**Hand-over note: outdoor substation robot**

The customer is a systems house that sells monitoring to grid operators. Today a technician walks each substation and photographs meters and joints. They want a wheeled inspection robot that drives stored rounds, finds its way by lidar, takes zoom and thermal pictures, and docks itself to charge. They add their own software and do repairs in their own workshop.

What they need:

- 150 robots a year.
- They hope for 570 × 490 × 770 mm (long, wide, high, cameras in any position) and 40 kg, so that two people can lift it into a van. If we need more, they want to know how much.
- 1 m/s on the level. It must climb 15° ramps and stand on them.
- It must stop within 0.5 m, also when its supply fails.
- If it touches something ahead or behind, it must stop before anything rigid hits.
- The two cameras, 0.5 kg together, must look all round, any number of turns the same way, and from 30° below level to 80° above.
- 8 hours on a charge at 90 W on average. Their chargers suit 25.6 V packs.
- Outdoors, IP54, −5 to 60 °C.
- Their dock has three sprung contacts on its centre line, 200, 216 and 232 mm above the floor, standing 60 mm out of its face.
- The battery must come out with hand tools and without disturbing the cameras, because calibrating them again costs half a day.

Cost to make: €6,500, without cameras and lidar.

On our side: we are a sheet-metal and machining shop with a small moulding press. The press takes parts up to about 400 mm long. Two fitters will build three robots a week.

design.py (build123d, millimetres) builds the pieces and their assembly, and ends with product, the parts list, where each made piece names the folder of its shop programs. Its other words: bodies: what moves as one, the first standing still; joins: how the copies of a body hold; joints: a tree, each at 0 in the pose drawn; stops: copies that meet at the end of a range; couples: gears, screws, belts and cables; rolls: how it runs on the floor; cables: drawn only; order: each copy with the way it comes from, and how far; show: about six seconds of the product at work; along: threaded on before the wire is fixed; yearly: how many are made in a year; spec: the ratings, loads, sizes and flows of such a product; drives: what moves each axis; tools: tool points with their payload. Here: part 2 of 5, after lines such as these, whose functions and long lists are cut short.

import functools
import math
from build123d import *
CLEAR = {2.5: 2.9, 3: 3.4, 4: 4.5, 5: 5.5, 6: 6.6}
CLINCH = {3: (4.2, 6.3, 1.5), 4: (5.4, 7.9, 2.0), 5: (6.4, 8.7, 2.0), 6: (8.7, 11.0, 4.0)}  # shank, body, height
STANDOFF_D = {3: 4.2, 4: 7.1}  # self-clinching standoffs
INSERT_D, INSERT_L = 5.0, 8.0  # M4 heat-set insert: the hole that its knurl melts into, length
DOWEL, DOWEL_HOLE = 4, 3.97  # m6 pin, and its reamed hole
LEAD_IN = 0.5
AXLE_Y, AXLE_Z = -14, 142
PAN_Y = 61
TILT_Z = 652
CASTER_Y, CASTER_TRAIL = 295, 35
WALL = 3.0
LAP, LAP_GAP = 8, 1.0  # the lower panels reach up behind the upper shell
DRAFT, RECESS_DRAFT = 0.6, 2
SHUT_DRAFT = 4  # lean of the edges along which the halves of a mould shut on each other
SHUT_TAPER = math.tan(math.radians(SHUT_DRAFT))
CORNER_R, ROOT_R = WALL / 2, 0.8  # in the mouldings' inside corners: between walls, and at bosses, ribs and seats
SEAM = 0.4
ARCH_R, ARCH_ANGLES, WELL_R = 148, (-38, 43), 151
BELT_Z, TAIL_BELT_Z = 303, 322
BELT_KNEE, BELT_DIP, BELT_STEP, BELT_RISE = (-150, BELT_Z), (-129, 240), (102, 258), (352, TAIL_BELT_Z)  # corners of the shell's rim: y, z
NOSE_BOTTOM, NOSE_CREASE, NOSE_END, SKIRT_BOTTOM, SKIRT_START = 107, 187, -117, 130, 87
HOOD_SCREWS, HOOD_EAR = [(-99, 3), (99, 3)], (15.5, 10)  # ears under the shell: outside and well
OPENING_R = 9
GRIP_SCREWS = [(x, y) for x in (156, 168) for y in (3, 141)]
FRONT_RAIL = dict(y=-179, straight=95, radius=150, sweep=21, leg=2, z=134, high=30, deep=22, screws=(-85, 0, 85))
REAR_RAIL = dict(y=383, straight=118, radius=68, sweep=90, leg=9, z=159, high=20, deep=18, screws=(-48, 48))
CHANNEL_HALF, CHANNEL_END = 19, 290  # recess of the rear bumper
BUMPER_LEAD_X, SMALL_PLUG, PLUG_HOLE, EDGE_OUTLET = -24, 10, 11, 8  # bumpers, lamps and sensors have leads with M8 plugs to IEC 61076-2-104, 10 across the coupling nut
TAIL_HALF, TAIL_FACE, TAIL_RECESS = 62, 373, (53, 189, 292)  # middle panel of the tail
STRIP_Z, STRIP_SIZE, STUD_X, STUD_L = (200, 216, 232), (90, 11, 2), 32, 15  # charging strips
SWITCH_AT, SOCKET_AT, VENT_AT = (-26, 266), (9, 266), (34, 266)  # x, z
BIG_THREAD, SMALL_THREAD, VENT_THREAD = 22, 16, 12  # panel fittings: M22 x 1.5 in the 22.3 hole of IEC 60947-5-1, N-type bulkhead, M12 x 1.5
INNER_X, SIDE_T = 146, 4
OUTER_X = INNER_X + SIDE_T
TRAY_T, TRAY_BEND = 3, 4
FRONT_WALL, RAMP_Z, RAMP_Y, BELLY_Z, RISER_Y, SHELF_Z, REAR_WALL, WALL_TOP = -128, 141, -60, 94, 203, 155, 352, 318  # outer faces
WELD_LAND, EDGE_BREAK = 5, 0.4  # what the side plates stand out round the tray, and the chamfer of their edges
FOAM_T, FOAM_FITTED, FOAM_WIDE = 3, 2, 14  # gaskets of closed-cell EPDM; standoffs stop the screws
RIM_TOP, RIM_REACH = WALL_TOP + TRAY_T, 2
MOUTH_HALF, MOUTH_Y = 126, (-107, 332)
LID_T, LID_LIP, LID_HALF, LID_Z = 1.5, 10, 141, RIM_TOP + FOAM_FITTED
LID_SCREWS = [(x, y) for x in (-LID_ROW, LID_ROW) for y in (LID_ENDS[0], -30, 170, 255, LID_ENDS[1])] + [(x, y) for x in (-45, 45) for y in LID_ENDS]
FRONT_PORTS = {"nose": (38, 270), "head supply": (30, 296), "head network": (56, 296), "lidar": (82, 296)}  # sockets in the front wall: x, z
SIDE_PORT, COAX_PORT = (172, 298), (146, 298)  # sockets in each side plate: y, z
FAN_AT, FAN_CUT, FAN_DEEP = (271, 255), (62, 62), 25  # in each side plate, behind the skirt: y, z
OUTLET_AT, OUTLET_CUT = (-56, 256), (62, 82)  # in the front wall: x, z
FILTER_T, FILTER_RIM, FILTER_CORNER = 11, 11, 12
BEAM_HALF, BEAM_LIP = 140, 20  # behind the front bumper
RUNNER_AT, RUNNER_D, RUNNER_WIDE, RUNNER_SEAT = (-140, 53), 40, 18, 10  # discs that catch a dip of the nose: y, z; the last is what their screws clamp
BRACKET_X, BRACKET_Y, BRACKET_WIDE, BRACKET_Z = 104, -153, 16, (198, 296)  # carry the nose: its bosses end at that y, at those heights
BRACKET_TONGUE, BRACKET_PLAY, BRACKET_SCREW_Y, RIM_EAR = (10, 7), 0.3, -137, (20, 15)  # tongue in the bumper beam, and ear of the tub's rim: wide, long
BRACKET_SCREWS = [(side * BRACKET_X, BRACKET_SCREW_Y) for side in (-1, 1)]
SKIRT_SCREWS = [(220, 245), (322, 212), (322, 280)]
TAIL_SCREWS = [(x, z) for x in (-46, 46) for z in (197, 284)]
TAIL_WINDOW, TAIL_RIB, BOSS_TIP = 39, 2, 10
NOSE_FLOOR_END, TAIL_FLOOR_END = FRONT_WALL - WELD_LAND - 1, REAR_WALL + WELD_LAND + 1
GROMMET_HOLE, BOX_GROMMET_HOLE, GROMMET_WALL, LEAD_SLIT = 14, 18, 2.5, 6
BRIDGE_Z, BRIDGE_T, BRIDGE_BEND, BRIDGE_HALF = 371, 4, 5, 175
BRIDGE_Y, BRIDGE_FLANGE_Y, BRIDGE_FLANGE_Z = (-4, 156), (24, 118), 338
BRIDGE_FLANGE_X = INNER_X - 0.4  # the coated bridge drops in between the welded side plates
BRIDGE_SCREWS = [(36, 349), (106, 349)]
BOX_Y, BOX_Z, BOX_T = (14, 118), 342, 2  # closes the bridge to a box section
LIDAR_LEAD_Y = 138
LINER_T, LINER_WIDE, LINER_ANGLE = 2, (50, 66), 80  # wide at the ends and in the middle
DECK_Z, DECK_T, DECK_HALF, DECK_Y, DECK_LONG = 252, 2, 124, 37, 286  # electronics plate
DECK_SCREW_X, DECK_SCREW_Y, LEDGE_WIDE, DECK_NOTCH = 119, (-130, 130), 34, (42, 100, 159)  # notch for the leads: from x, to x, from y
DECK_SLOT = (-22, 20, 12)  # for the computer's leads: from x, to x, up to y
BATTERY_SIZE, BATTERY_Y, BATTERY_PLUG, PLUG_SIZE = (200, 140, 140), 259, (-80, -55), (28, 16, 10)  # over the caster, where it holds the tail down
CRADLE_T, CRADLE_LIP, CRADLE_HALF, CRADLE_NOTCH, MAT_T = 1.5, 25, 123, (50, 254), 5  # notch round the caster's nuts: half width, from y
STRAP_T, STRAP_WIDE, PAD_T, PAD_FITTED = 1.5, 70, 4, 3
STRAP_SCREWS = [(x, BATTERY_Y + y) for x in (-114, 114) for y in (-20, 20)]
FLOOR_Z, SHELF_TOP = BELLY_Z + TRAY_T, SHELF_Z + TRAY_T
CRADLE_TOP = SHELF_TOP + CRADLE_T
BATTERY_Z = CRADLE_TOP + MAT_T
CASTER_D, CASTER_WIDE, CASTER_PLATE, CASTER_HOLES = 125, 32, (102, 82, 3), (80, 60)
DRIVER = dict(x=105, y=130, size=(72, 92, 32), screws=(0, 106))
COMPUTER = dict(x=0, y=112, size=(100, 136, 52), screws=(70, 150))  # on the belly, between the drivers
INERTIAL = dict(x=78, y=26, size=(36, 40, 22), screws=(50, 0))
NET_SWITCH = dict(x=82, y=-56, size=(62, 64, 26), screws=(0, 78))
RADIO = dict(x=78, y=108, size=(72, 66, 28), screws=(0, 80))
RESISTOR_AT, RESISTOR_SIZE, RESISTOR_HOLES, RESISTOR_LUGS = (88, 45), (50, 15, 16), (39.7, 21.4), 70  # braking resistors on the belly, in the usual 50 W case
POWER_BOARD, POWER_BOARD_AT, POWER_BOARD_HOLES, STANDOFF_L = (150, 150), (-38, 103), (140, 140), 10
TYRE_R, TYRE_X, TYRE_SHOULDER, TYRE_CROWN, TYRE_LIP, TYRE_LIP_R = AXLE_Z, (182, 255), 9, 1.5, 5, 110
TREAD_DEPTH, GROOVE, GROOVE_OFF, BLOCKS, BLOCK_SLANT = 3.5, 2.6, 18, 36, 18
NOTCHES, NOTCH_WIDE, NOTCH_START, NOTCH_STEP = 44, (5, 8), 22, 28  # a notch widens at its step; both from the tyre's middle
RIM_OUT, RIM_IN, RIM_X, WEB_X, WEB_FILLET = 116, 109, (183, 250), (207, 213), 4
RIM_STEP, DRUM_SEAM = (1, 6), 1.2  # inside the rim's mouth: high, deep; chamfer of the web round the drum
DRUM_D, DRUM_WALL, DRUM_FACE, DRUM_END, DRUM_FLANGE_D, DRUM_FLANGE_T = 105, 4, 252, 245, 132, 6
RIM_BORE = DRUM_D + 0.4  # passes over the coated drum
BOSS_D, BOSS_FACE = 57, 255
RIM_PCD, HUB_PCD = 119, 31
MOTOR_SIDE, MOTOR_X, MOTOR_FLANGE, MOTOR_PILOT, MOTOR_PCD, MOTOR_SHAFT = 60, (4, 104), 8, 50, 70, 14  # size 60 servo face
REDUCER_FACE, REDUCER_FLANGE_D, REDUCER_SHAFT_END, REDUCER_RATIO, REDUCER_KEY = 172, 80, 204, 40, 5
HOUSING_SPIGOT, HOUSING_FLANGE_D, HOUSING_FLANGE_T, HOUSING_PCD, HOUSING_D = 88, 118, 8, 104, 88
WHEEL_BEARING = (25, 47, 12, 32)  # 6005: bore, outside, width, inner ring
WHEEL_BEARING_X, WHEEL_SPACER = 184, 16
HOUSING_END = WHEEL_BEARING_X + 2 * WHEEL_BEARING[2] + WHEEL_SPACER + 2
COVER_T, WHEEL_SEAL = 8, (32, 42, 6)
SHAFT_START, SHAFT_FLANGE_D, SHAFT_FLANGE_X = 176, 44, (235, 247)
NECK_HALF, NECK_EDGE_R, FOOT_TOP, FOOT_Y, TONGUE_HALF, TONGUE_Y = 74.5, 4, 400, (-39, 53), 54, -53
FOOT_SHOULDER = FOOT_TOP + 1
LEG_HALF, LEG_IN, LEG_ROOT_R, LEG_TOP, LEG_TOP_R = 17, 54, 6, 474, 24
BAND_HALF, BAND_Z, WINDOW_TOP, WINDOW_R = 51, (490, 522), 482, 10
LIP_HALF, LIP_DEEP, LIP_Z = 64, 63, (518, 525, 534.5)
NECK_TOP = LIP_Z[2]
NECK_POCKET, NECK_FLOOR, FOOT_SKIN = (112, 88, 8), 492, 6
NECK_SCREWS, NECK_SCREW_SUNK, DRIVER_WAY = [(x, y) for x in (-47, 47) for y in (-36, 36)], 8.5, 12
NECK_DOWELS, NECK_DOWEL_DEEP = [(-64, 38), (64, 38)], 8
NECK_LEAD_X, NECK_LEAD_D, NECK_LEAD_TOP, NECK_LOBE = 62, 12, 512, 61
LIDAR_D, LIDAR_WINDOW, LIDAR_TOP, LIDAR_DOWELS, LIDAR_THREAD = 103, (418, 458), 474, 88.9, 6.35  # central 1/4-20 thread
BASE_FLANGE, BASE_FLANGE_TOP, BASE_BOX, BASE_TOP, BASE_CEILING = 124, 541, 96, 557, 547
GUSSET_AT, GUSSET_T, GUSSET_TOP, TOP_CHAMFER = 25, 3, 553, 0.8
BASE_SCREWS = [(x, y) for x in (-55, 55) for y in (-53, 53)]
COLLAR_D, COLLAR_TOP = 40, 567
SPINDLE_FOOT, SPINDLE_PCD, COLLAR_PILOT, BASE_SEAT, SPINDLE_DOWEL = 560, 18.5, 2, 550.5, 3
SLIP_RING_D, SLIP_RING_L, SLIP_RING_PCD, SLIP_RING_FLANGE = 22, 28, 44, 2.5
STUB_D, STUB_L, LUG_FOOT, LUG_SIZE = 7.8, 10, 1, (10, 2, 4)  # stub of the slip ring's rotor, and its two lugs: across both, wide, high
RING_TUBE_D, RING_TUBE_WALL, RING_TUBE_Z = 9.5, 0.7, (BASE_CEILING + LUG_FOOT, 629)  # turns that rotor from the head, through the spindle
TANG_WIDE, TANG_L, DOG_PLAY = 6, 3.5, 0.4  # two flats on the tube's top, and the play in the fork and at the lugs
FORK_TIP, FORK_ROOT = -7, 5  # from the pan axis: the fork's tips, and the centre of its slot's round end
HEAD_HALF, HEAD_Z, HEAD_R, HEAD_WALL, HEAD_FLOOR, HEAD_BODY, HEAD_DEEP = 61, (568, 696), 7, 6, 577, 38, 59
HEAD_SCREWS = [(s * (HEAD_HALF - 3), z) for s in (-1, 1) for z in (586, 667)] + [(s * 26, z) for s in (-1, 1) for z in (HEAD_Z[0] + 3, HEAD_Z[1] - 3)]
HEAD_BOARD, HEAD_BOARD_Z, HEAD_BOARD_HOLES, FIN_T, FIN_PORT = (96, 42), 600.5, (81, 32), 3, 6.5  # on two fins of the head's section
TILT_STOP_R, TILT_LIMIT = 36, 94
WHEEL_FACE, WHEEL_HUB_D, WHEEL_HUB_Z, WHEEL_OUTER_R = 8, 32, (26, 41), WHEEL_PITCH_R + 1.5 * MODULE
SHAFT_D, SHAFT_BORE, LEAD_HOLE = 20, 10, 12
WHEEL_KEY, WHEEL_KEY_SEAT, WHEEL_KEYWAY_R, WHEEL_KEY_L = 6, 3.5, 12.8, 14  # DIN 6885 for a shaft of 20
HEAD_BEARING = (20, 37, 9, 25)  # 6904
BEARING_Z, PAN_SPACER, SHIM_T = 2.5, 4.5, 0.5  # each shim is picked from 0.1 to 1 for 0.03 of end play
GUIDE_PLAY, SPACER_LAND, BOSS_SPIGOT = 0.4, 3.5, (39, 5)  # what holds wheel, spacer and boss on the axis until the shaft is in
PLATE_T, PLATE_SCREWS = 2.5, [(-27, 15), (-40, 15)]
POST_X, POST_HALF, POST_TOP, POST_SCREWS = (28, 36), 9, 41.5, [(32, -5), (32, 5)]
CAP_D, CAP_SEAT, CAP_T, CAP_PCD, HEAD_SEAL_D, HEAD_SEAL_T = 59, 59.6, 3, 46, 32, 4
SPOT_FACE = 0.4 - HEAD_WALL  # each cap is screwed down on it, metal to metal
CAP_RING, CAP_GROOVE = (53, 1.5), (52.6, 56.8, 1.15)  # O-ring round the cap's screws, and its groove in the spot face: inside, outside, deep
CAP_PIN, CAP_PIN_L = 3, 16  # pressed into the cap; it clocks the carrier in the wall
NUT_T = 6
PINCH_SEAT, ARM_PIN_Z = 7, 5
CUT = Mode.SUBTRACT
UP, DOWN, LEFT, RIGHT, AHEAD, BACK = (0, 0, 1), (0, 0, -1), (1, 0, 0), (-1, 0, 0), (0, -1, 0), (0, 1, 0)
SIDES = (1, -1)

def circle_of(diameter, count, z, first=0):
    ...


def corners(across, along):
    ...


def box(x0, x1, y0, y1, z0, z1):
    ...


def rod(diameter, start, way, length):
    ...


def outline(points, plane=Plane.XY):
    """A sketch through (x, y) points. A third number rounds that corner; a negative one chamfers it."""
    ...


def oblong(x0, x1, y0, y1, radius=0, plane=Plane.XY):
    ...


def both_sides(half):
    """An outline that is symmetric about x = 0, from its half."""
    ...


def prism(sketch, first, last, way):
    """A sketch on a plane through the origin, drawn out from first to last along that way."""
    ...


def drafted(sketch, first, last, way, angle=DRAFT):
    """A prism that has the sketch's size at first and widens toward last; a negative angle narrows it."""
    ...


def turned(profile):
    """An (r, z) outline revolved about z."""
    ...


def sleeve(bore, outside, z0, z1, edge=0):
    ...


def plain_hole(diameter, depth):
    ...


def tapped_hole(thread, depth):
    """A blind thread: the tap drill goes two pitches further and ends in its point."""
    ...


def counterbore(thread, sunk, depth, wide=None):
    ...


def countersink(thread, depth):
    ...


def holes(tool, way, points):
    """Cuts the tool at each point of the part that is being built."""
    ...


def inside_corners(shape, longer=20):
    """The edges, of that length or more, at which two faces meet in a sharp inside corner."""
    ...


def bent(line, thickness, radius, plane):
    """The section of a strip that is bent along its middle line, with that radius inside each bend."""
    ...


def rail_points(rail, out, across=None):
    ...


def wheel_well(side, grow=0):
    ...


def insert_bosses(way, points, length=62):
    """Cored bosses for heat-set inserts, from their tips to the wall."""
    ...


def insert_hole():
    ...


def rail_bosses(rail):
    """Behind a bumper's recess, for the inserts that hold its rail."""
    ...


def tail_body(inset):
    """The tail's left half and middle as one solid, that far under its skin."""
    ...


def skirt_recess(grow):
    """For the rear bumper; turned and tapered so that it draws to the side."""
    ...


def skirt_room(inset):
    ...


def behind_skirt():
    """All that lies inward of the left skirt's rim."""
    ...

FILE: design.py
@functools.cache
def make_skirt_left():
    top = TAIL_BELT_Z + LAP - 2
    side = outline([(SKIRT_START, SKIRT_BOTTOM), (420, SKIRT_BOTTOM), (420, top), (BELT_RISE[0], top), (SKIRT_START, BELT_STEP[1] + LAP)], Plane.YZ)
    with BuildPart() as skirt:
        add(tail_body(0))
        add(drafted(side, 210, 40, LEFT), mode=Mode.INTERSECT)
        for tool in (skirt_room(WALL).cut(*insert_bosses(LEFT, [(OUTER_X, y, z) for y, z in SKIRT_SCREWS])), wheel_well(1), skirt_recess(0), behind_skirt()):
            add(tool, mode=CUT)
        fillet([e for e in inside_corners(skirt.part) if abs(e.center().Z - REAR_RAIL["z"]) < CHANNEL_HALF + 2 * WALL], CORNER_R)  # the bumper's recess
        fillet(inside_corners(skirt.part), ROOT_R)
    return skirt.part


def make_skirt_right():
    return mirror(make_skirt_left(), Plane.YZ)


def tail_outline(grow, plane=Plane.XZ):
    half, low, high = TAIL_RECESS
    return oblong(-half - grow, half + grow, low - grow, high + grow, 6 + grow, plane)


def tail_recesses(grow):
    """For the bumper, and for the charging strips and fittings."""
    rail = REAR_RAIL
    channel = oblong(-120, 120, rail["z"] - CHANNEL_HALF - grow, rail["z"] + CHANNEL_HALF + grow, plane=Plane.XZ)
    return [drafted(channel, rail["y"] - grow, 420, BACK, SHUT_DRAFT), drafted(tail_outline(grow), TAIL_FACE - grow, 420, BACK, RECESS_DRAFT)]


def tail_room(inset):
    with BuildPart() as room:
        add(tail_body(inset))
        add(drafted(oblong(-110, 110, SKIRT_BOTTOM - 2 + inset, 400, plane=Plane.XZ), REAR_WALL, 420, BACK, -DRAFT), mode=Mode.INTERSECT)
        add(tail_recesses(inset), mode=CUT)
    return room.part


def beside_tail_floor():
    """What the tail's floor narrows by toward the tub, on each side."""
    start = REAR_RAIL["y"] + 3 * WALL
    plan = lambda side: outline([(side * (TAIL_HALF + SHUT_TAPER * (y - start)), y) for y in (300, 420)] + [(side * 120, y) for y in (420, 300)])
    return [prism(plan(side), 60, SKIRT_BOTTOM + WALL, UP) for side in SIDES]


def make_tail_panel():
    """Carries the charging strips, main switch, charging socket and vent."""
    rail = REAR_RAIL
    with BuildPart() as panel:
        add(tail_body(0))
        add(drafted(oblong(-TAIL_HALF, TAIL_HALF, SKIRT_BOTTOM - 2, TAIL_BELT_Z + LAP, plane=Plane.XZ), TAIL_FLOOR_END, 420, BACK, -DRAFT), mode=Mode.INTERSECT)
        add([tail_room(WALL), *tail_recesses(0)], mode=CUT)
        fillet(inside_corners(panel.part), CORNER_R)
        add(beside_tail_floor(), mode=CUT)
        add([*rail_bosses(rail), *insert_bosses(BACK, [(x, REAR_WALL, z) for x, z in TAIL_SCREWS], TAIL_FACE - WALL - REAR_WALL)])
        collar, hollow = (drafted(tail_outline(grow), TAIL_FACE - WALL, REAR_WALL + FOAM_FITTED, BACK, angle) for grow, angle in ((WALL, -DRAFT), (WALL - TAIL_RIB, DRAFT)))
        add(collar - hollow)  # seals the fittings' backs to the tub
        fillet(inside_corners(panel.part), ROOT_R)
        for (x, z), thread in ((SWITCH_AT, BIG_THREAD), (SOCKET_AT, SMALL_THREAD), (VENT_AT, VENT_THREAD)):
            holes(plain_hole(thread + 0.3, WALL), BACK, [(x, TAIL_FACE, z)])
        holes(plain_hole(CLEAR[4], WALL), BACK, [(s * STUD_X, TAIL_FACE, z) for s in SIDES for z in STRIP_Z])
        holes(insert_hole(), BACK, rail_points(rail, 0))
        holes(plain_hole(PLUG_HOLE, WALL), BACK, rail_points(rail, 0, [BUMPER_LEAD_X]))
    return panel.part


def make_tail_gasket():
    """Drawn flat: y is the robot's z.."""
    with BuildPart() as gasket:
        with BuildSketch():
            add(tail_outline(7, Plane.XY))
            add(tail_outline(-1, Plane.XY), mode=CUT)
        extrude(amount=FOAM_T)
    return gasket.part


def make_charging_strip():
    """Bedded in sealant round its studs."""
    with BuildPart() as strip:
        with BuildSketch():
            RectangleRounded(*STRIP_SIZE[:2], 3)
            with Locations(*corners(2 * STUD_X, 0)):
                Circle(2, mode=CUT)
        extrude(amount=STRIP_SIZE[2])
    return strip.part


# ================================================================ Chassis

def tray_line():
    """Middle line of the tray from nose to tail: front wall, ramp, belly, riser, caster shelf, rear wall."""
    t = TRAY_T / 2
    return [(FRONT_WALL + t, WALL_TOP), (FRONT_WALL + t, RAMP_Z + t), (RAMP_Y, BELLY_Z + t), (RISER_Y - t, BELLY_Z + t),
            (RISER_Y - t, SHELF_Z + t), (REAR_WALL - t, SHELF_Z + t), (REAR_WALL - t, WALL_TOP)]


def unit_screws(unit, z, side=1):
    return [(side * unit["x"] + x, unit["y"] + y, z) for x, y in corners(*unit["screws"])]


def caster_screws(z):
    return [(x, CASTER_Y + y, z) for x, y in corners(*CASTER_HOLES)]


def filter_outline(cut, grow=0):
    return oblong(-cut[0] / 2 - grow, cut[0] / 2 + grow, -cut[1] / 2 - grow, cut[1] / 2 + grow, FILTER_CORNER if grow <= 0 else 5)


def filter_screws(cut, z):
    return [(x, y, z) for x, y in corners(cut[0] + FILTER_RIM, cut[1] + FILTER_RIM)]


def resistor_screws(z):
    """Both resistors lie the same way round; each has two feet, on a diagonal."""
    return [(side * RESISTOR_AT[0] + s * RESISTOR_HOLES[0] / 2, RESISTOR_AT[1] + s * RESISTOR_HOLES[1] / 2, z) for side in SIDES for s in SIDES]


def belly_unit_screws(z):
    return [*[p for side in SIDES for p in unit_screws(DRIVER, z, side)], *unit_screws(COMPUTER, z)]


FANS = [Plane(origin=(side * OUTER_X, *FAN_AT), x_dir=(0, side, 0), z_dir=(side, 0, 0)).location for side in SIDES]
OUTLET = Plane(origin=(OUTLET_AT[0], FRONT_WALL, OUTLET_AT[1]), x_dir=LEFT, z_dir=AHEAD).location
FILTERS = [*[(place, FAN_CUT, SIDE_T) for place in FANS], (OUTLET, OUTLET_CUT, TRAY_T)]  # each with its wall's thickness


def make_tray():
    with BuildPart() as tray:
        extrude(bent(tray_line(), TRAY_T, TRAY_BEND, Plane.YZ), INNER_X, both=True)
        holes(plain_hole(SMALL_THREAD + 0.3, TRAY_T), AHEAD, [(x, FRONT_WALL, z) for x, z in FRONT_PORTS.values()])
        add([OUTLET * prism(filter_outline(OUTLET_CUT), 0, TRAY_T, DOWN), *[OUTLET * Pos(p) * plain_hole(CLINCH[4][0], TRAY_T) for p in filter_screws(OUTLET_CUT, 0)]], mode=CUT)
        holes(plain_hole(CLINCH[4][0], TRAY_T), UP, belly_unit_screws(FLOOR_Z))
        holes(plain_hole(CLINCH[3][0], TRAY_T), UP, resistor_screws(FLOOR_Z))
        holes(plain_hole(CLINCH[6][0], TRAY_T), UP, caster_screws(SHELF_TOP))
        holes(plain_hole(CLINCH[5][0], TRAY_T), UP, [(x, y, SHELF_TOP) for x, y in STRAP_SCREWS])
        holes(plain_hole(CLEAR[4] + 0.5, TRAY_T), BACK, [(x, REAR_WALL, z) for x, z in TAIL_SCREWS])
        add(prism(oblong(-TAIL_WINDOW, TAIL_WINDOW, TAIL_RECESS[1] + 2, TAIL_RECESS[2] - 4, 8, Plane.XZ), REAR_WALL - TRAY_T, REAR_WALL, BACK), mode=CUT)
    return tray.part


BEAM_TOP = FRONT_RAIL["z"] + TRAY_T / 2


def beam_line():
    """Middle line of the bumper beam: level behind the bumper, then down along the tray's ramp."""
    top, foot = (Vector(*p) for p in tray_line()[1:3])
    down = (foot - top).normalized()
    start = top + Vector(down.Y, -down.X) * TRAY_T
    knee = start + down * (FRONT_RAIL["z"] - start.Y) / down.Y
    return [(FRONT_RAIL["y"] + WALL, knee.Y), tuple(knee)[:2], tuple(knee + down * BEAM_LIP)[:2]]


def make_bumper_beam():
    """Bears behind the bumper's recess and leads a bump into the tub; its notches clear the rail's bosses and the edge's lead, and its slots take the nose's brackets."""
    rail, face = FRONT_RAIL, beam_line()[0][0]
    wrap = rail["radius"] - WALL - math.sqrt((rail["radius"] - WALL) ** 2 - (BEAM_HALF - rail["straight"]) ** 2)
    with BuildPart() as beam:
        extrude(bent(beam_line(), TRAY_T, TRAY_BEND, Plane.YZ), BEAM_HALF, both=True)
        add(prism(outline(both_sides([(rail["straight"], face), (BEAM_HALF, face + wrap + SEAM), (BEAM_HALF, 0)])), BELLY_Z, RAMP_Z, UP), mode=Mode.INTERSECT)
        for x, deep in (*[(x, INSERT_L + 5) for x in rail["screws"]], (BUMPER_LEAD_X, 20)):
            add(prism(oblong(x - 6.5, x + 6.5, face - 5, face + deep, 3), BELLY_Z, RAMP_Z, UP), mode=CUT)
        with BuildSketch(Plane.XY.offset(BEAM_TOP)):
            with Locations(*[(x, BRACKET_Y + TRAY_T / 2) for x, _ in BRACKET_SCREWS]):
                Rectangle(BRACKET_TONGUE[0] + 4 * BRACKET_PLAY, TRAY_T + 2 * BRACKET_PLAY)
        extrude(amount=-TRAY_T, mode=CUT)
    return beam.part


def bracket_line():
    """Middle line of a nose bracket: up from its tongue, then back over the rim's ear."""
    y, top = BRACKET_Y + TRAY_T / 2, RIM_TOP + TRAY_T / 2
    return [(y, BEAM_TOP - BRACKET_TONGUE[1]), (y, top), (FRONT_WALL - RIM_REACH, top)]


def make_nose_bracket():
    """Screwed to the nose on the bench. Its tongue drops into the bumper beam and one screw from above holds its top, so the nose comes off with the tub shut."""
    (wide, long), half = BRACKET_TONGUE, BRACKET_WIDE / 2
    shoulder = BEAM_TOP + 1
    with BuildPart() as bracket:
        extrude(bent(bracket_line(), TRAY_T, TRAY_BEND, Plane.YZ), half, both=True)
        add(prism(outline(both_sides([(wide / 2, BEAM_TOP - long, -2), (wide / 2, shoulder), (half, shoulder + half), (half, LID_Z + LID_LIP)]), Plane.XZ), BRACKET_Y, FRONT_WALL, BACK), mode=Mode.INTERSECT)
        holes(plain_hole(CLEAR[4] + 0.5, TRAY_T), AHEAD, [(0, BRACKET_Y, z) for z in BRACKET_Z])
        holes(plain_hole(CLEAR[4] + 1, TRAY_T), DOWN, [(0, BRACKET_SCREW_Y, RIM_TOP)])
    return bracket.part


def make_side_plate():
    """Drawn flat: x is the robot's y, y its z. A toe under the nose carries a runner."""
    land, top, edge, (y, z) = WELD_LAND, BRIDGE_Z - BRIDGE_T, RIM_TOP + WELD_LAND, RUNNER_AT
    with BuildPart() as plate:
        with BuildSketch() as flat:
            add(outline([(FRONT_WALL - land, RAMP_Z - 3), (y + 11, z + 43, 10), (y - 14, z + 13, 8), (y - 14, z - 12, 8), (y + 24, z - 12, 10),
                         (RAMP_Y, BELLY_Z - land, 8), (RISER_Y + land, BELLY_Z - land, 10), (RISER_Y + land, SHELF_Z - land, 4),
                         (REAR_WALL + land, SHELF_Z - land, 10), (REAR_WALL + land, edge, 10), (BRIDGE_Y[1] + 12, edge, 8), (BRIDGE_Y[1] + 4, top, 5),
                         (BRIDGE_Y[0] - 4, top, 5), (BRIDGE_Y[0] - 12, edge, 8), (FRONT_WALL - land, edge, 8)]))
            with Locations((AXLE_Y, AXLE_Z)):
                Circle(HOUSING_FLANGE_D / 2 + 4)
                Circle(HOUSING_SPIGOT / 2 + 0.15, mode=CUT)
                with Locations(*housing_screws(0)):
                    Circle(CLINCH[5][0] / 2, mode=CUT)
            with Locations(*BRIDGE_SCREWS):
                Circle(CLEAR[5] / 2 + 0.5, mode=CUT)
            with Locations(*SKIRT_SCREWS):
                Circle(CLEAR[4] / 2 + 0.5, mode=CUT)
            with Locations(RUNNER_AT):
                Circle(CLINCH[6][0] / 2, mode=CUT)
            with Locations(SIDE_PORT, COAX_PORT):
                Circle(SMALL_THREAD / 2 + 0.15, mode=CUT)
            with Locations(FAN_AT):
                add(filter_outline(FAN_CUT), mode=CUT)
                with Locations(*filter_screws(FAN_CUT, 0)):
                    Circle(CLINCH[4][0] / 2, mode=CUT)
        extrude(amount=SIDE_T / 2, both=True)
        chamfer([e for face in plate.faces().filter_by(Plane.XY) for e in face.outer_wire().edges()], EDGE_BREAK)
    return plate.part


def make_nose_runner():
    """Slides on the ground when the nose dips. Once it is worn flat, it is turned a little on its screw."""
    r = RUNNER_D / 2
    with BuildPart() as runner:
        add(turned([(0, 0), (r, 0, -2), (r, RUNNER_WIDE, -2), (0, RUNNER_WIDE)]))
        holes(counterbore(6, RUNNER_WIDE - RUNNER_SEAT, RUNNER_WIDE), UP, [(0, 0, RUNNER_WIDE)])
    return runner.part


def liner_edge():
    """The liner's outer edge seen from above; it follows the brow of the upper shell."""
    half = (WELL_R + LINER_T) * math.sin(math.radians(LINER_ANGLE / 2)) + 1
    return Edge.make_three_point_arc((-half, LINER_WIDE[0]), (0, LINER_WIDE[1]), (half, LINER_WIDE[0]))


def make_arch_liner():
    """Rolled strip about z that keeps the tyre's spray out of the body."""
    with BuildPart() as liner:
        with BuildSketch(Plane.XZ.rotated((0, 0, -LINER_ANGLE / 2))):
            with Locations((WELL_R, 0)):
                Rectangle(LINER_T, LINER_WIDE[1] + 1, align=Align.MIN)
        revolve(axis=Axis.Z, revolution_arc=LINER_ANGLE)
        with BuildSketch(Plane.YZ):
            with BuildLine():
                edge = add(liner_edge()).edge()
                Polyline(edge @ 0, ((edge @ 0).X, -1), ((edge @ 1).X, -1), edge @ 1)
            make_face()
        extrude(amount=2 * WELL_R, mode=Mode.INTERSECT)
    return liner.part


def channel_line(half, top, low, thickness):
    """Middle line of a plate with both sides folded down, from its outer sizes."""
    return both_sides([(half - thickness / 2, low), (half - thickness / 2, top - thickness / 2)])[::-1]


def make_bridge():
    """Spans the side plates and carries the neck; its ears take the deck pockets."""
    (y0, y1), (f0, f1), relief = BRIDGE_Y, BRIDGE_FLANGE_Y, BRIDGE_FLANGE_X - BRIDGE_T - BRIDGE_BEND - 4
    ears = [(BRIDGE_HALF, y0, 6), (BRIDGE_HALF, f0 - 5, 4), (relief, f0 - 5, 2), (relief, f0), (relief, f1), (relief, f1 + 5, 2), (BRIDGE_HALF, f1 + 5, 4), (BRIDGE_HALF, y1, 6)]
    with BuildPart() as bridge:
        add(prism(outline(both_sides([p for p in ears if len(p) > 2])), BRIDGE_Z - BRIDGE_T, BRIDGE_Z, UP))
        add(prism(bent(channel_line(BRIDGE_FLANGE_X, BRIDGE_Z, BRIDGE_FLANGE_Z, BRIDGE_T), BRIDGE_T, BRIDGE_BEND, Plane.XZ), f0, f1, BACK))
        for side in SIDES:
            holes(plain_hole(CLINCH[5][0], BRIDGE_T), (side, 0, 0), [(side * BRIDGE_FLANGE_X, y, z) for y, z in BRIDGE_SCREWS])
            holes(plain_hole(4, BRIDGE_T), UP, [(side * x, y, BRIDGE_Z) for x, y in GRIP_SCREWS])
        holes(plain_hole(CLINCH[6][0], BRIDGE_T), UP, [(x, PAN_Y + y, BRIDGE_Z) for x, y in NECK_SCREWS])
        holes(plain_hole(CLINCH[4][0], BRIDGE_T), UP, [(x, y, BRIDGE_Z) for x, y in HOOD_SCREWS])
        with BuildSketch(Plane.XY.offset(BRIDGE_Z)):
            with Locations((NECK_LEAD_X, PAN_Y), (0, LIDAR_LEAD_Y)):
                Circle(GROMMET_HOLE / 2)
            add(oblong(-LEAD_SLIT / 2, LEAD_SLIT / 2, LIDAR_LEAD_Y, y1))  # the lidar's lead is laid in from behind
            with Locations((0, PAN_Y)):
                Circle(DRIVER_WAY / 2)  # for the lidar's screw
                with Locations(NECK_DOWELS[0]):
                    Circle(DOWEL / 2 + 0.1)
                with Locations(NECK_DOWELS[1]):
                    SlotCenterToCenter(2, DOWEL + 0.2)
        extrude(amount=-BRIDGE_T, mode=CUT)
    return bridge.part


def box_line():
    front, rear, low, top = BOX_Y[0] + BOX_T / 2, BOX_Y[1] - BOX_T / 2, BOX_Z + BOX_T / 2, BRIDGE_Z - BRIDGE_T
    return [(front, top), (front, low), (rear, low), (rear, top)]


def make_bridge_box():
    """Welded under the bridge and to both its flanges, so that the mast neither nods nor rings."""
    half, top = BRIDGE_FLANGE_X - BRIDGE_T, BRIDGE_Z - BRIDGE_T
    with BuildPart() as channel:
        extrude(bent(box_line(), BOX_T, BOX_T, Plane.YZ), half, both=True)
        add(prism(outline(both_sides([(half, BOX_Z), (half, top, -BRIDGE_BEND)]), Plane.XZ), *BOX_Y, BACK), mode=Mode.INTERSECT)
        holes(plain_hole(BOX_GROMMET_HOLE, BOX_T), DOWN, [(NECK_LEAD_X, PAN_Y, BOX_Z)])
        holes(plain_hole(DRIVER_WAY, BOX_T), DOWN, [(0, PAN_Y, BOX_Z)])
    return channel.part


def power_board_screws(z):
    return [(POWER_BOARD_AT[0] + x, POWER_BOARD_AT[1] + y, z) for x, y in corners(*POWER_BOARD_HOLES)]


def deck_unit_screws(z):
    return [p for unit in (INERTIAL, NET_SWITCH, RADIO) for p in unit_screws(unit, z)]


def deck_screws(z):
    return [(side * DECK_SCREW_X, DECK_Y + y, z) for side in SIDES for y in DECK_SCREW_Y]


def make_ledge():
    """Welded to a side plate; carries the electronics plate and leads its heat away. x = 0 is the side plate."""
    with BuildPart() as ledge:
        with BuildSketch():
            add(outline([(0, -DECK_LONG / 2), (LEDGE_WIDE, -DECK_LONG / 2, 8), (LEDGE_WIDE, DECK_LONG / 2, 8), (0, DECK_LONG / 2)]))
            with Locations(*[(INNER_X - DECK_SCREW_X, y) for y in DECK_SCREW_Y]):
                Circle(CLINCH[4][0] / 2, mode=CUT)
        extrude(amount=TRAY_T)
    return ledge.part


def make_electronics_plate():
    """With the battery out, it slides back on its ledges from under the bridge."""
    with BuildPart() as plate:
        with BuildSketch():
            with Locations((0, DECK_Y)):
                RectangleRounded(2 * DECK_HALF, DECK_LONG, 6)
            add([oblong(*DECK_NOTCH, DECK_LONG, 4), oblong(*DECK_SLOT, -DECK_LONG, 8)], mode=CUT)
            for points, diameter in ((deck_screws(0), CLEAR[4] + 1), (deck_unit_screws(0), CLINCH[4][0]), (power_board_screws(0), STANDOFF_D[3])):
                with Locations(*points):
                    Circle(diameter / 2, mode=CUT)
        extrude(amount=DECK_T)
    return plate.part


def mouth(grow=0):
    return oblong(-MOUTH_HALF - grow, MOUTH_HALF + grow, MOUTH_Y[0] - grow, MOUTH_Y[1] + grow, 3 + grow / 2)


def flat_frame(outer, inner, points, diameter, thickness):
    with BuildPart() as frame:
        with BuildSketch():
            add(outer)
            add(inner, mode=CUT)
            with Locations(*points):
                Circle(diameter / 2, mode=CUT)
        extrude(amount=thickness)
    return frame.part


def make_tub_rim():
    """Welded on the tray's walls, between the side plates; the nose's brackets lie on its ears."""
    front, (inner, outer) = FRONT_WALL - RIM_REACH, (BRACKET_X + side * RIM_EAR[0] / 2 for side in (-1, 1))
    plan = [(inner, front, 1), (inner, front - RIM_EAR[1], 3), (outer, front - RIM_EAR[1], 3), (outer, front, 1), (INNER_X, front), (INNER_X, REAR_WALL + RIM_REACH)]
    with BuildPart() as rim:
        add(flat_frame(outline(both_sides(plan)), mouth(), LID_SCREWS, STANDOFF_D[4], TRAY_T))
        holes(plain_hole(CLINCH[4][0], TRAY_T), UP, [(x, y, TRAY_T) for x, y in BRACKET_SCREWS])
    return rim.part


def make_lid_gasket():
    return flat_frame(mouth(FOAM_WIDE), mouth(), LID_SCREWS, STANDOFF_D[4], FOAM_T)


def lid_line():
    return both_sides([(LID_HALF - LID_T / 2, LID_Z + LID_LIP), (LID_HALF - LID_T / 2, LID_Z + LID_T / 2)])[::-1]


def make_lid():
    """Slides out backward from under the bridge; its lips stiffen the edges that no screw reaches there."""
    with BuildPart() as lid:
        add(prism(bent(lid_line(), LID_T, LID_T, Plane.XZ), MOUTH_Y[0] - FOAM_WIDE, MOUTH_Y[1] + FOAM_WIDE, BACK))
        holes(plain_hole(CLEAR[4] + 0.5, LID_T), UP, [(x, y, LID_Z + LID_T) for x, y in LID_SCREWS])
    return lid.part

def cradle_line():
    half, z = BATTERY_SIZE[1] / 2 + 1 + CRADLE_T / 2, SHELF_TOP + CRADLE_T / 2
    return [(BATTERY_Y - half, z + CRADLE_LIP), (BATTERY_Y - half, z), (BATTERY_Y + half, z), (BATTERY_Y + half, z + CRADLE_LIP)]


def cradle_notch():
    half, start = CRADLE_NOTCH
    return oblong(-half, half, start, REAR_WALL, 5)


def make_battery_cradle():
    with BuildPart() as cradle:
        extrude(bent(cradle_line(), CRADLE_T, CRADLE_T, Plane.YZ), CRADLE_HALF, both=True)
        add(prism(cradle_notch(), SHELF_TOP, CRADLE_TOP + CRADLE_LIP, UP), mode=CUT)
        holes(plain_hole(CLEAR[5], CRADLE_T), UP, [(x, y, CRADLE_TOP) for x, y in STRAP_SCREWS])
    return cradle.part


def make_battery_mat():
    """Keeps the pack off the caster's nuts and takes the road's shocks."""
    with BuildPart() as mat:
        with BuildSketch():
            with Locations((0, BATTERY_Y)):
                RectangleRounded(BATTERY_SIZE[0] - 4, BATTERY_SIZE[1] - 4, 5)
            add(cradle_notch(), mode=CUT)
        extrude(amount=MAT_T)
    return mat.part


def strap_line():
    half, low, top = BATTERY_SIZE[0] / 2 + 1 + STRAP_T / 2, CRADLE_TOP + STRAP_T / 2, BATTERY_Z + BATTERY_SIZE[2] + PAD_FITTED + STRAP_T / 2
    return both_sides([(CRADLE_HALF, low), (half, low), (half, top)])[::-1]


def make_battery_strap():
    with BuildPart() as strap:
        add(prism(bent(strap_line(), STRAP_T, STRAP_T, Plane.XZ), BATTERY_Y - STRAP_WIDE / 2, BATTERY_Y + STRAP_WIDE / 2, BACK))
        holes(plain_hole(CLEAR[5] + 0.5, STRAP_T), UP, [(x, y, CRADLE_TOP + STRAP_T) for x, y in STRAP_SCREWS])
    return strap.part


def make_battery_pad():
    with BuildPart() as pad:
        with BuildSketch():
            RectangleRounded(BATTERY_SIZE[0] - 20, STRAP_WIDE - 6, 5)
        extrude(amount=PAD_T)
    return pad.part


# ================================================================ Wheel and drive: z along the axle, from the middle of the robot

def tyre_section(inset=0):
    (x0, x1), r = TYRE_X, TYRE_R - inset
    with BuildSketch(Plane.XZ) as section:
        with BuildLine():
            top = [(r - TYRE_CROWN, x1 - inset), (r - TYRE_CROWN, x0 + inset)]
            Polyline(top[1], (TYRE_LIP_R - inset, x0 + inset), (TYRE_LIP_R - inset, x1 - inset), top[0])
            ThreePointArc(top[0], (r, (x0 + x1) / 2), top[1])
        make_face()
        fillet(section.vertices().group_by(Axis.X)[-1], TYRE_SHOULDER - inset)
    return section.sketch


def make_tyre():
    """Solid tyre: two rows of blocks between three grooves, and notched shoulders."""
    (x0, x1), root, middle = TYRE_X, TYRE_R - TREAD_DEPTH, sum(TYRE_X) / 2
    pitch = 2 * math.pi * TYRE_R / BLOCKS
    shift = (GROOVE_OFF - 2) * math.tan(math.radians(BLOCK_SLANT))
    across = lambda points: prism(outline([(y, middle + z) for y, z in points], Plane.YZ), root - 0.5, TYRE_R + 1, LEFT)
    straight = across([(-GROOVE / 2, 0), (GROOVE / 2, 0), (GROOVE / 2, GROOVE_OFF), (-GROOVE / 2, GROOVE_OFF)])
    slanted = across([(-GROOVE / 2, 0), (GROOVE / 2, 0), (shift + GROOVE / 2, -GROOVE_OFF), (shift - GROOVE / 2, -GROOVE_OFF)])
    steps = lambda side: [(wide / 2, middle + side * z) for wide, span in zip(NOTCH_WIDE, ((NOTCH_START, NOTCH_STEP), (NOTCH_STEP, 37))) for z in span]
    floor = lambda side: [(root - 1, middle + side * NOTCH_START), (TYRE_R + 1, middle + side * NOTCH_START), (TYRE_R + 1, middle + side * 37), (root - 7, middle + side * 37)]
    notch = lambda side: prism(outline(floor(side), Plane.XZ), -10, 10, BACK) & prism(outline(both_sides(steps(side)), Plane.YZ), RIM_OUT, TYRE_R + 2, LEFT)
    with BuildPart() as tyre:
        revolve(tyre_section(), Axis.Z)
        add(rod(2 * RIM_OUT, (0, 0, x0), UP, x1 - x0 - TYRE_LIP), mode=CUT)
        add([sleeve(2 * root - 1.6, 2 * TYRE_R + 2, middle + z - GROOVE / 2, middle + z + GROOVE / 2) for z in (-GROOVE_OFF, 0, GROOVE_OFF)], mode=CUT)
        add([Rot(Z=360 / BLOCKS * (k + step)) * groove for k in range(BLOCKS) for groove, step in ((straight, 0), (slanted, 0.4))]
            + [Rot(Z=360 / NOTCHES * k) * cut for cut in map(notch, SIDES) for k in range(NOTCHES)], mode=CUT)
    return tyre.part


def rim_profile():
    (x0, x1), (w0, w1), (high, deep), bore = RIM_X, WEB_X, RIM_STEP, RIM_BORE / 2
    return [(bore, w0, -1), (RIM_IN, w0, WEB_FILLET), (RIM_IN + 1, x0, -1), (RIM_OUT, x0, -1), (RIM_OUT, x1, -1), (RIM_IN + 2, x1, -LEAD_IN),
            (RIM_IN + 2, x1 - deep), (RIM_IN + 2 - high, x1 - deep - high), (RIM_IN, w1, WEB_FILLET), (bore, w1, -DRUM_SEAM)]


def make_rim():
    with BuildPart() as rim:
        revolve(outline(rim_profile(), Plane.XZ), Axis.Z)
        holes(plain_hole(5, WEB_X[1] - WEB_X[0]), UP, circle_of(RIM_PCD, 6, WEB_X[1]))
    return rim.part


def hub_screws(z):
    return circle_of(HUB_PCD, 6, z, 30)


def hub_dowels(z):
    return circle_of(HUB_PCD, 2, z, 60)


def make_hub_drum():
    """The hat that reaches over the bearing housing, from the shaft's flange back to the rim's web."""
    r, room, back, seat = DRUM_D / 2, DRUM_D / 2 - DRUM_WALL, WEB_X[0] - DRUM_FLANGE_T, SHAFT_FLANGE_X[1]
    with BuildPart() as drum:
        revolve(outline([(0, seat), (SHAFT_FLANGE_D / 2 + 0.02, seat), (SHAFT_FLANGE_D / 2 + 0.02, DRUM_END, -LEAD_IN), (room, DRUM_END, 2), (room, back, -1), (DRUM_FLANGE_D / 2, back, -LEAD_IN),
                         (DRUM_FLANGE_D / 2, WEB_X[0], -LEAD_IN), (r, WEB_X[0]), (r, DRUM_FACE, 1.5), (BOSS_D / 2, DRUM_FACE), (BOSS_D / 2 - 2.5, BOSS_FACE, 2), (0, BOSS_FACE)], Plane.XZ), Axis.Z)
        holes(counterbore(4, 4.5, BOSS_FACE - seat), UP, hub_screws(BOSS_FACE))
        holes(plain_hole(DOWEL + 0.1, BOSS_FACE - seat), UP, hub_dowels(BOSS_FACE))
        holes(plain_hole(CLEAR[5], DRUM_FLANGE_T), UP, circle_of(RIM_PCD, 6, WEB_X[0]))
    return drum.part


def reducer_screws(z):
    return circle_of(MOTOR_PCD, 4, z, 45)


def housing_screws(z):
    return circle_of(HOUSING_PCD, 4, z, 45)


def make_bearing_housing():
    """Carries the wheel's bearings and the reducer. The whole drive draws out of the tub with it; its flange is bedded in sealant."""
    flange, seat, pocket = OUTER_X + HOUSING_FLANGE_T, WHEEL_BEARING[1] / 2, REDUCER_FLANGE_D / 2 + 0.5
    with BuildPart() as housing:
        revolve(outline([(pocket, INNER_X, -LEAD_IN), (HOUSING_SPIGOT / 2, INNER_X, -1), (HOUSING_SPIGOT / 2, OUTER_X), (HOUSING_FLANGE_D / 2, OUTER_X, -LEAD_IN), (HOUSING_FLANGE_D / 2, flange, -LEAD_IN),
                         (HOUSING_D / 2, flange, 2), (HOUSING_D / 2, HOUSING_END, -1), (seat, HOUSING_END, -LEAD_IN), (seat, WHEEL_BEARING_X), (seat - 3, WHEEL_BEARING_X), (seat - 3, REDUCER_FACE + 3.5),
                         (MOTOR_PILOT / 2 + 0.02, REDUCER_FACE + 3.5), (MOTOR_PILOT / 2 + 0.02, REDUCER_FACE, -LEAD_IN), (pocket, REDUCER_FACE)], Plane.XZ), Axis.Z)
        holes(plain_hole(CLEAR[5], HOUSING_END - REDUCER_FACE), UP, reducer_screws(HOUSING_END))
        holes(plain_hole(CLEAR[5] + 0.5, HOUSING_FLANGE_T), UP, housing_screws(flange))
    return housing.part


def make_bearing_cover():
    """Holds the outer rings in and carries the lip seal."""
    top, seal, spigot = HOUSING_END + COVER_T, WHEEL_SEAL[1] / 2, WHEEL_BEARING[1] / 2 - 0.03
    with BuildPart() as cover:
        revolve(outline([(seal - 2, HOUSING_END - 2), (spigot, HOUSING_END - 2, -LEAD_IN), (spigot, HOUSING_END), (HOUSING_D / 2, HOUSING_END, -LEAD_IN), (HOUSING_D / 2, top, -1),
                         (seal, top, -LEAD_IN), (seal, top - WHEEL_SEAL[2]), (seal - 2, top - WHEEL_SEAL[2])], Plane.XZ), Axis.Z)
        holes(plain_hole(CLEAR[5], COVER_T), UP, reducer_screws(top))
    return cover.part


def make_wheel_shaft():
    """Hollow and keyed for the reducer's shaft."""
    seat, shoulder, (f0, f1) = WHEEL_BEARING[0] / 2, HOUSING_END - 2, SHAFT_FLANGE_X
    with BuildPart() as shaft:
        revolve(outline([(MOTOR_SHAFT / 2, SHAFT_START, -LEAD_IN), (seat, SHAFT_START, -1), (seat, WHEEL_BEARING_X - 1), (seat - 1, WHEEL_BEARING_X - 1), (seat - 1, WHEEL_BEARING_X + 1.5), (seat, WHEEL_BEARING_X + 1.5, -0.4),
                         (seat, shoulder), (WHEEL_SEAL[0] / 2, shoulder, -LEAD_IN), (WHEEL_SEAL[0] / 2, f0, 1), (SHAFT_FLANGE_D / 2, f0, -LEAD_IN), (SHAFT_FLANGE_D / 2, f1, -LEAD_IN), (MOTOR_SHAFT / 2, f1, -LEAD_IN)], Plane.XZ), Axis.Z)
        add(box(0, MOTOR_SHAFT / 2 + 2.3, -REDUCER_KEY / 2, REDUCER_KEY / 2, SHAFT_START, f1), mode=CUT)
        holes(tapped_hole(4, 8), UP, hub_screws(f1))
        holes(plain_hole(DOWEL_HOLE, 9), UP, hub_dowels(f1))
    return shaft.part


def spacer(bore, outside, length):
    with BuildPart() as ring:
        add(sleeve(bore, outside, 0, length, 0.3))
    return ring.part


def make_wheel_inner_spacer():
    return spacer(WHEEL_BEARING[0] + 0.2, WHEEL_BEARING[3] - 1, WHEEL_SPACER)


def make_wheel_outer_spacer():
    return spacer(WHEEL_BEARING[1] - 6, WHEEL_BEARING[1] - 0.2, WHEEL_SPACER)


# ================================================================ Neck and pan base: on the pan axis, at their true heights

def foot_plan(grow=0):
    half, tongue = NECK_HALF + grow, TONGUE_HALF + grow
    return outline(both_sides([(tongue, TONGUE_Y - grow, 3 + grow), (tongue, FOOT_Y[0] - grow, 8 - grow), (half, FOOT_Y[0] - grow, 5 + grow), (half, FOOT_Y[1] + grow, OPENING_R + grow)]))


def neck_side(lip):
    """The neck seen from the side: foot, leg and band, with or without the lip that carries the head."""
    top = [(BAND_HALF, LIP_Z[0], 8), (LIP_DEEP, LIP_Z[1]), (LIP_DEEP, NECK_TOP)] if lip else [(BAND_HALF, BAND_Z[1], NECK_EDGE_R + 1)]
    return outline(both_sides([(70, BRIDGE_Z - 10, 6), (70, FOOT_SHOULDER, 6), (LEG_HALF, FOOT_SHOULDER, LEG_ROOT_R), (LEG_HALF, LEG_TOP, LEG_TOP_R), (BAND_HALF, BAND_Z[0], 6), *top]), Plane.YZ)


def make_neck():
    wide, deep, radius = NECK_POCKET
    with BuildPart() as neck:
        extrude(neck_side(False), NECK_HALF, both=True)
        fillet([e for face in neck.faces().filter_by(Plane.YZ) for e in face.edges()], NECK_EDGE_R)
        add(prism(neck_side(True), -LIP_HALF, LIP_HALF, LEFT) & prism(oblong(-LIP_HALF, LIP_HALF, -LIP_DEEP, LIP_DEEP, NECK_EDGE_R), BAND_Z[0] + 10, NECK_TOP, UP))
        chamfer(neck.faces().sort_by(Axis.Z)[-1].edges(), TOP_CHAMFER)
        add(box(-90, 90, -90, 90, BRIDGE_Z - 20, LIDAR_TOP - 20).cut(prism(foot_plan(), BRIDGE_Z, LIDAR_TOP, UP)), mode=CUT)
        add(prism(outline(both_sides([(LEG_IN, FOOT_TOP, LEG_ROOT_R), (LEG_IN, WINDOW_TOP, WINDOW_R)]), Plane.XZ), -70, 70, BACK), mode=CUT)
        # room for the slip ring and the head's plugs, and the hollow of the foot
        add(prism(oblong(-wide / 2, wide / 2, -deep / 2, deep / 2, radius), NECK_FLOOR, NECK_TOP, UP), mode=CUT)
        add(rod(2 * radius, (NECK_LOBE - radius, 0, NECK_FLOOR), UP, NECK_TOP - NECK_FLOOR), mode=CUT)
        add(prism(outline(both_sides([(37, -47, 9), (37, -25, 3), (NECK_HALF - 3, -25, 9), (NECK_HALF - 3, 25, 9), (37, 25, 3), (37, 47, 9)])), BRIDGE_Z, FOOT_TOP - FOOT_SKIN, UP), mode=CUT)
        holes(plain_hole(NECK_LEAD_D, NECK_LEAD_TOP - BRIDGE_Z), DOWN, [(NECK_LEAD_X, 0, BRIDGE_Z)])
        holes(plain_hole(DRIVER_WAY, 20), UP, [(x, y, NECK_FLOOR) for x, y in NECK_SCREWS])  # ways for the driver
        holes(counterbore(6, NECK_SCREW_SUNK, FOOT_SHOULDER - BRIDGE_Z, 11), UP, [(x, y, FOOT_SHOULDER) for x, y in NECK_SCREWS])
        holes(plain_hole(7, FOOT_SKIN), UP, [(0, 0, FOOT_TOP)])
        holes(plain_hole(DOWEL_HOLE, FOOT_SKIN), UP, circle_of(LIDAR_DOWELS, 2, FOOT_TOP))
        holes(plain_hole(DOWEL_HOLE, NECK_DOWEL_DEEP + 2), DOWN, [(x, y, BRIDGE_Z) for x, y in NECK_DOWELS])
        holes(tapped_hole(4, 8), UP, [(x, y, NECK_TOP) for x, y in BASE_SCREWS])
    return neck.part


def gusset_plan():
    """The box of the pan base with two gussets on each side."""
    half, out, t = BASE_BOX / 2, BASE_FLANGE / 2 - 1, GUSSET_T / 2
    side = [p for at in (-GUSSET_AT, GUSSET_AT) for p in ((half, at - t, 3), (out, at - t, 0), (out, at + t, 0), (half, at + t, 3))] + [(half, half, 8)]
    return outline([(*tuple(Vector(x, y).rotate(Axis.Z, 90 * k))[:2], r) for k in range(4) for x, y, r in side])


GUSSET_SLOPE = ((BASE_FLANGE / 2 - 1, BASE_FLANGE_TOP + 1), (BASE_BOX / 2 + 1, GUSSET_TOP))  # out from the axis, z


def spindle_screws(z):
    return circle_of(SPINDLE_PCD, 4, z, 45)


def spindle_dowels(z, first=0):
    return circle_of(SPINDLE_PCD, 2, z, first)


def make_pan_base():
    square = lambda half, z, r=0: oblong(-half, half, -half, half, r, Plane.XY.offset(z))
    (wide, deep, radius), pilot, floor = NECK_POCKET, HEAD_BEARING[3] / 2, BASE_TOP - COLLAR_PILOT - 0.3
    with BuildPart() as base:
        loft([square(half, z) for half, z in ((GUSSET_SLOPE[0][0] + 1, BASE_FLANGE_TOP), GUSSET_SLOPE[1])], ruled=True)
        add(prism(gusset_plan(), BASE_FLANGE_TOP, GUSSET_TOP, UP), mode=Mode.INTERSECT)
        extrude(square(BASE_FLANGE / 2, NECK_TOP, NECK_EDGE_R), BASE_FLANGE_TOP - NECK_TOP)
        extrude(square(BASE_BOX / 2, BASE_FLANGE_TOP, 8), BASE_TOP - BASE_FLANGE_TOP)
        chamfer(base.faces().sort_by(Axis.Z)[-1].edges(), TOP_CHAMFER)
        add(prism(oblong(0.1 - wide / 2, wide / 2 - 0.1, 0.1 - deep / 2, deep / 2 - 0.1, radius + 1), NECK_TOP - 2, NECK_TOP, UP))  # pilot in the neck
        add(prism(oblong(-43, 43, -39, 39, 10), NECK_TOP - 2, BASE_CEILING, UP), mode=CUT)
        add(turned([(0, BASE_CEILING), (pilot + 1, BASE_CEILING), (pilot + 1, BASE_SEAT), (LEAD_HOLE / 2, BASE_SEAT), (LEAD_HOLE / 2, floor), (pilot, floor),
                    (pilot, BASE_TOP - LEAD_IN), (pilot + LEAD_IN, BASE_TOP), (0, BASE_TOP)]), mode=CUT)  # seats of the collar and of its screws
        holes(plain_hole(CLEAR[3], floor - BASE_SEAT), DOWN, spindle_screws(BASE_SEAT))
        holes(plain_hole(SPINDLE_DOWEL + 0.1, floor - BASE_SEAT), DOWN, spindle_dowels(BASE_SEAT))
        holes(tapped_hole(3, 6), DOWN, circle_of(SLIP_RING_PCD, 2, BASE_CEILING))
        holes(countersink(4, BASE_FLANGE_TOP - NECK_TOP), UP, [(x, y, BASE_FLANGE_TOP) for x, y in BASE_SCREWS])
    return base.part


WHEEL_KEY_Z = [sum(WHEEL_HUB_Z) / 2 - side * WHEEL_KEY_L / 2 for side in SIDES]
SPINDLE_THREAD = (HEAD_FLOOR + WHEEL_HUB_Z[1] + 1, HEAD_FLOOR + WHEEL_HUB_Z[1] + NUT_T + 1)  # M20 x 1


def keyway(first, last, wide, deep):
    """A round-ended seat for a parallel key along z, on the +y side of a shaft."""
    with BuildPart() as seat:
        with BuildSketch(Plane.XZ.offset(deep - SHAFT_D / 2)):
            with Locations((0, (first + last) / 2)):
                SlotOverall(last - first, wide, rotation=90)
        extrude(amount=-wide)
    return seat.part


def make_pan_collar():
    """Takes the spindle's foot once that is through the head's floor; bedded in sealant."""
    bore, land, foot = LEAD_HOLE / 2, HEAD_BEARING[3] / 2, BASE_TOP - COLLAR_PILOT
    with BuildPart() as collar:
        revolve(outline([(bore, foot, -LEAD_IN), (land - 0.015, foot, -0.3), (land - 0.015, BASE_TOP), (COLLAR_D / 2, BASE_TOP, -0.3), (COLLAR_D / 2, COLLAR_TOP, 3),
                         (land + 0.015, COLLAR_TOP, -LEAD_IN), (land + 0.015, SPINDLE_FOOT), (bore, SPINDLE_FOOT)], Plane.XZ), Axis.Z)
        holes(plain_hole(CLEAR[3], SPINDLE_FOOT - foot), DOWN, spindle_screws(foot))
        holes(plain_hole(SPINDLE_DOWEL - 0.02, SPINDLE_FOOT - foot), DOWN, spindle_dowels(foot))
    return collar.part


def make_pan_spindle():
    """Stands still in the collar. It is built into the pan drive on the bench, where a socket reaches its nut.."""
    r, bore, land, (t0, t1) = SHAFT_D / 2, SHAFT_BORE / 2, HEAD_BEARING[3] / 2, SPINDLE_THREAD
    shoulder = HEAD_FLOOR + BEARING_Z
    with BuildPart() as spindle:
        revolve(outline([(bore, SPINDLE_FOOT, -0.3), (land, SPINDLE_FOOT, -LEAD_IN), (land, shoulder, -LEAD_IN),
                         (r, shoulder), (r, t0 - 2), (r - 0.7, t0 - 2), (r - 0.7, t0), (r, t0), (r, t1, -0.8), (bore, t1, -LEAD_IN)], Plane.XZ), Axis.Z)
        add(keyway(HEAD_FLOOR + WHEEL_KEY_Z[0], t1 + WHEEL_KEY, WHEEL_KEY, WHEEL_KEY_SEAT), mode=CUT)
        holes(tapped_hole(3, 8), DOWN, spindle_screws(SPINDLE_FOOT))
        holes(plain_hole(SPINDLE_DOWEL + 0.05, 6), DOWN, spindle_dowels(SPINDLE_FOOT, 90))
    return spindle.part


def make_slip_ring_tube():
    """Turns with the head inside the spindle and carries the leads. It stands on the rotor's lugs and floats in the fork, so it passes torque alone.."""
    (foot, top), r, slot = RING_TUBE_Z, RING_TUBE_D / 2, (LUG_SIZE[1] + DOG_PLAY) / 2
    with BuildPart() as tube:
        with BuildSketch(Plane.XY.offset(foot)):
            Circle(r)
            Circle(r - RING_TUBE_WALL, mode=CUT)
        extrude(amount=top - foot)
        add(box(-r, r, -slot, slot, foot, foot + LUG_SIZE[2]), mode=CUT)
        add([box(-r, r, side * TANG_WIDE / 2, side * r, top - TANG_L, top) for side in SIDES], mode=CUT)
    return tube.part


def make_slip_ring_fork():
    """Drawn flat, about the pan axis. Takes the tube by its flats, and keeps it down on the rotor by their shoulders.."""
    slot = (TANG_WIDE + DOG_PLAY) / 2
    with BuildPart() as fork:
        with BuildSketch():
            add(outline([(FORK_TIP, slot, 1), (FORK_ROOT, slot), (FORK_ROOT, -slot), (FORK_TIP, -slot, 1),
                         (FORK_TIP, -POST_HALF, 3), (POST_X[1], -POST_HALF, 3), (POST_X[1], POST_HALF, 3), (FORK_TIP, POST_HALF, 3)]))
            with Locations((FORK_ROOT, 0)):
                Circle(slot, mode=CUT)
            with Locations(*POST_SCREWS):
                Circle(CLEAR[2.5] / 2, mode=CUT)
        extrude(amount=PLATE_T)
    return fork.part


# ================================================================ Head housing

def head_outline(plane=Plane.XZ):
    return oblong(-HEAD_HALF, HEAD_HALF, *HEAD_Z, HEAD_R, plane)


def head_room(plane=Plane.XZ):
    return oblong(HEAD_WALL - HEAD_HALF, HEAD_HALF - HEAD_WALL, HEAD_FLOOR, HEAD_Z[1] - HEAD_WALL, 1.5, plane)


def head_board_screws(y):
    return [(x, y, HEAD_BOARD_Z + z) for x, z in corners(*HEAD_BOARD_HOLES)]


def head_hollow():
    """The hollow of the head's section. Two fins carry the board on their ends, and wall the leads off from the pan belt.."""
    with BuildSketch(Plane.XZ) as hollow:
        add(head_room(Plane.XY))
        for x, _, z in head_board_screws(0):
            add(oblong(x - FIN_T / 2, x + FIN_T / 2, HEAD_FLOOR, z), mode=CUT)
            with Locations((x, z)):
                Circle(FIN_PORT / 2, mode=CUT)
        fillet([v for v in hollow.vertices() if abs(abs(v.X) - HEAD_BOARD_HOLES[0] / 2) < FIN_T / 2 + 0.01], 1)
    return hollow.sketch


PAN_DRIVE = Plane(origin=(0, 0, HEAD_FLOOR)).location
TILT_DRIVE = Plane(origin=(HEAD_WALL - HEAD_HALF, 0, TILT_Z), x_dir=UP, z_dir=LEFT).location
TILT_IDLE = Plane(origin=(HEAD_HALF - HEAD_WALL, 0, TILT_Z), x_dir=UP, z_dir=RIGHT).location
TILT_STOP_ANGLE = TILT_LIMIT + 2 * math.degrees(math.asin(DOWEL / 2 / TILT_STOP_R))


def cap_screws(z):
    return circle_of(CAP_PCD, 4, z, 45)


def cap_pin(z):
    return circle_of(CAP_PCD, 1, z)


def tilt_stop_points(x):
    """Where the two fixed pins stand that the pod arm's pin meets."""
    middle = math.asin(ARM_PIN_Z / TILT_STOP_R)
    return [(x, -TILT_STOP_R * math.cos(a := middle + s * math.radians(TILT_STOP_ANGLE)), TILT_Z + TILT_STOP_R * math.sin(a)) for s in SIDES]


def make_head_body():
    """A length of extruded tube; the floor carries the pan drive, the walls the tilt shaft."""
    with BuildPart() as body:
        extrude(head_outline(), HEAD_BODY, both=True)
        extrude(head_hollow(), HEAD_BODY, both=True, mode=CUT)
        spot, out = CAP_SEAT / 2, -HEAD_WALL - CAP_T
        for wall, bore in ((PAN_DRIVE, HEAD_BEARING[1] / 2), (TILT_DRIVE, HEAD_BEARING[1] / 2), (TILT_IDLE, BOSS_SPIGOT[0] / 2)):
            seat = turned([(0, 0), (bore, 0), (bore, SPOT_FACE, -LEAD_IN), (spot, SPOT_FACE), (spot, out), (0, out)])
            add([wall * seat, wall * sleeve(*CAP_GROOVE[:2], SPOT_FACE, SPOT_FACE + CAP_GROOVE[2])], mode=CUT)
            add([wall * Pos(p) * plain_hole(d, HEAD_WALL) for d, points in ((CLEAR[4], cap_screws(0)), (CAP_PIN + 0.05, cap_pin(0))) for p in points], mode=CUT)
        for side in SIDES:
            holes(plain_hole(DOWEL_HOLE, HEAD_WALL + 1), (side, 0, 0), tilt_stop_points(side * HEAD_HALF))
            holes(tapped_hole(3, 8), (0, side, 0), [(x, side * HEAD_BODY, z) for x, z in HEAD_SCREWS])
        holes(tapped_hole(3, 8), BACK, head_board_screws(HEAD_BODY))
    return body.part
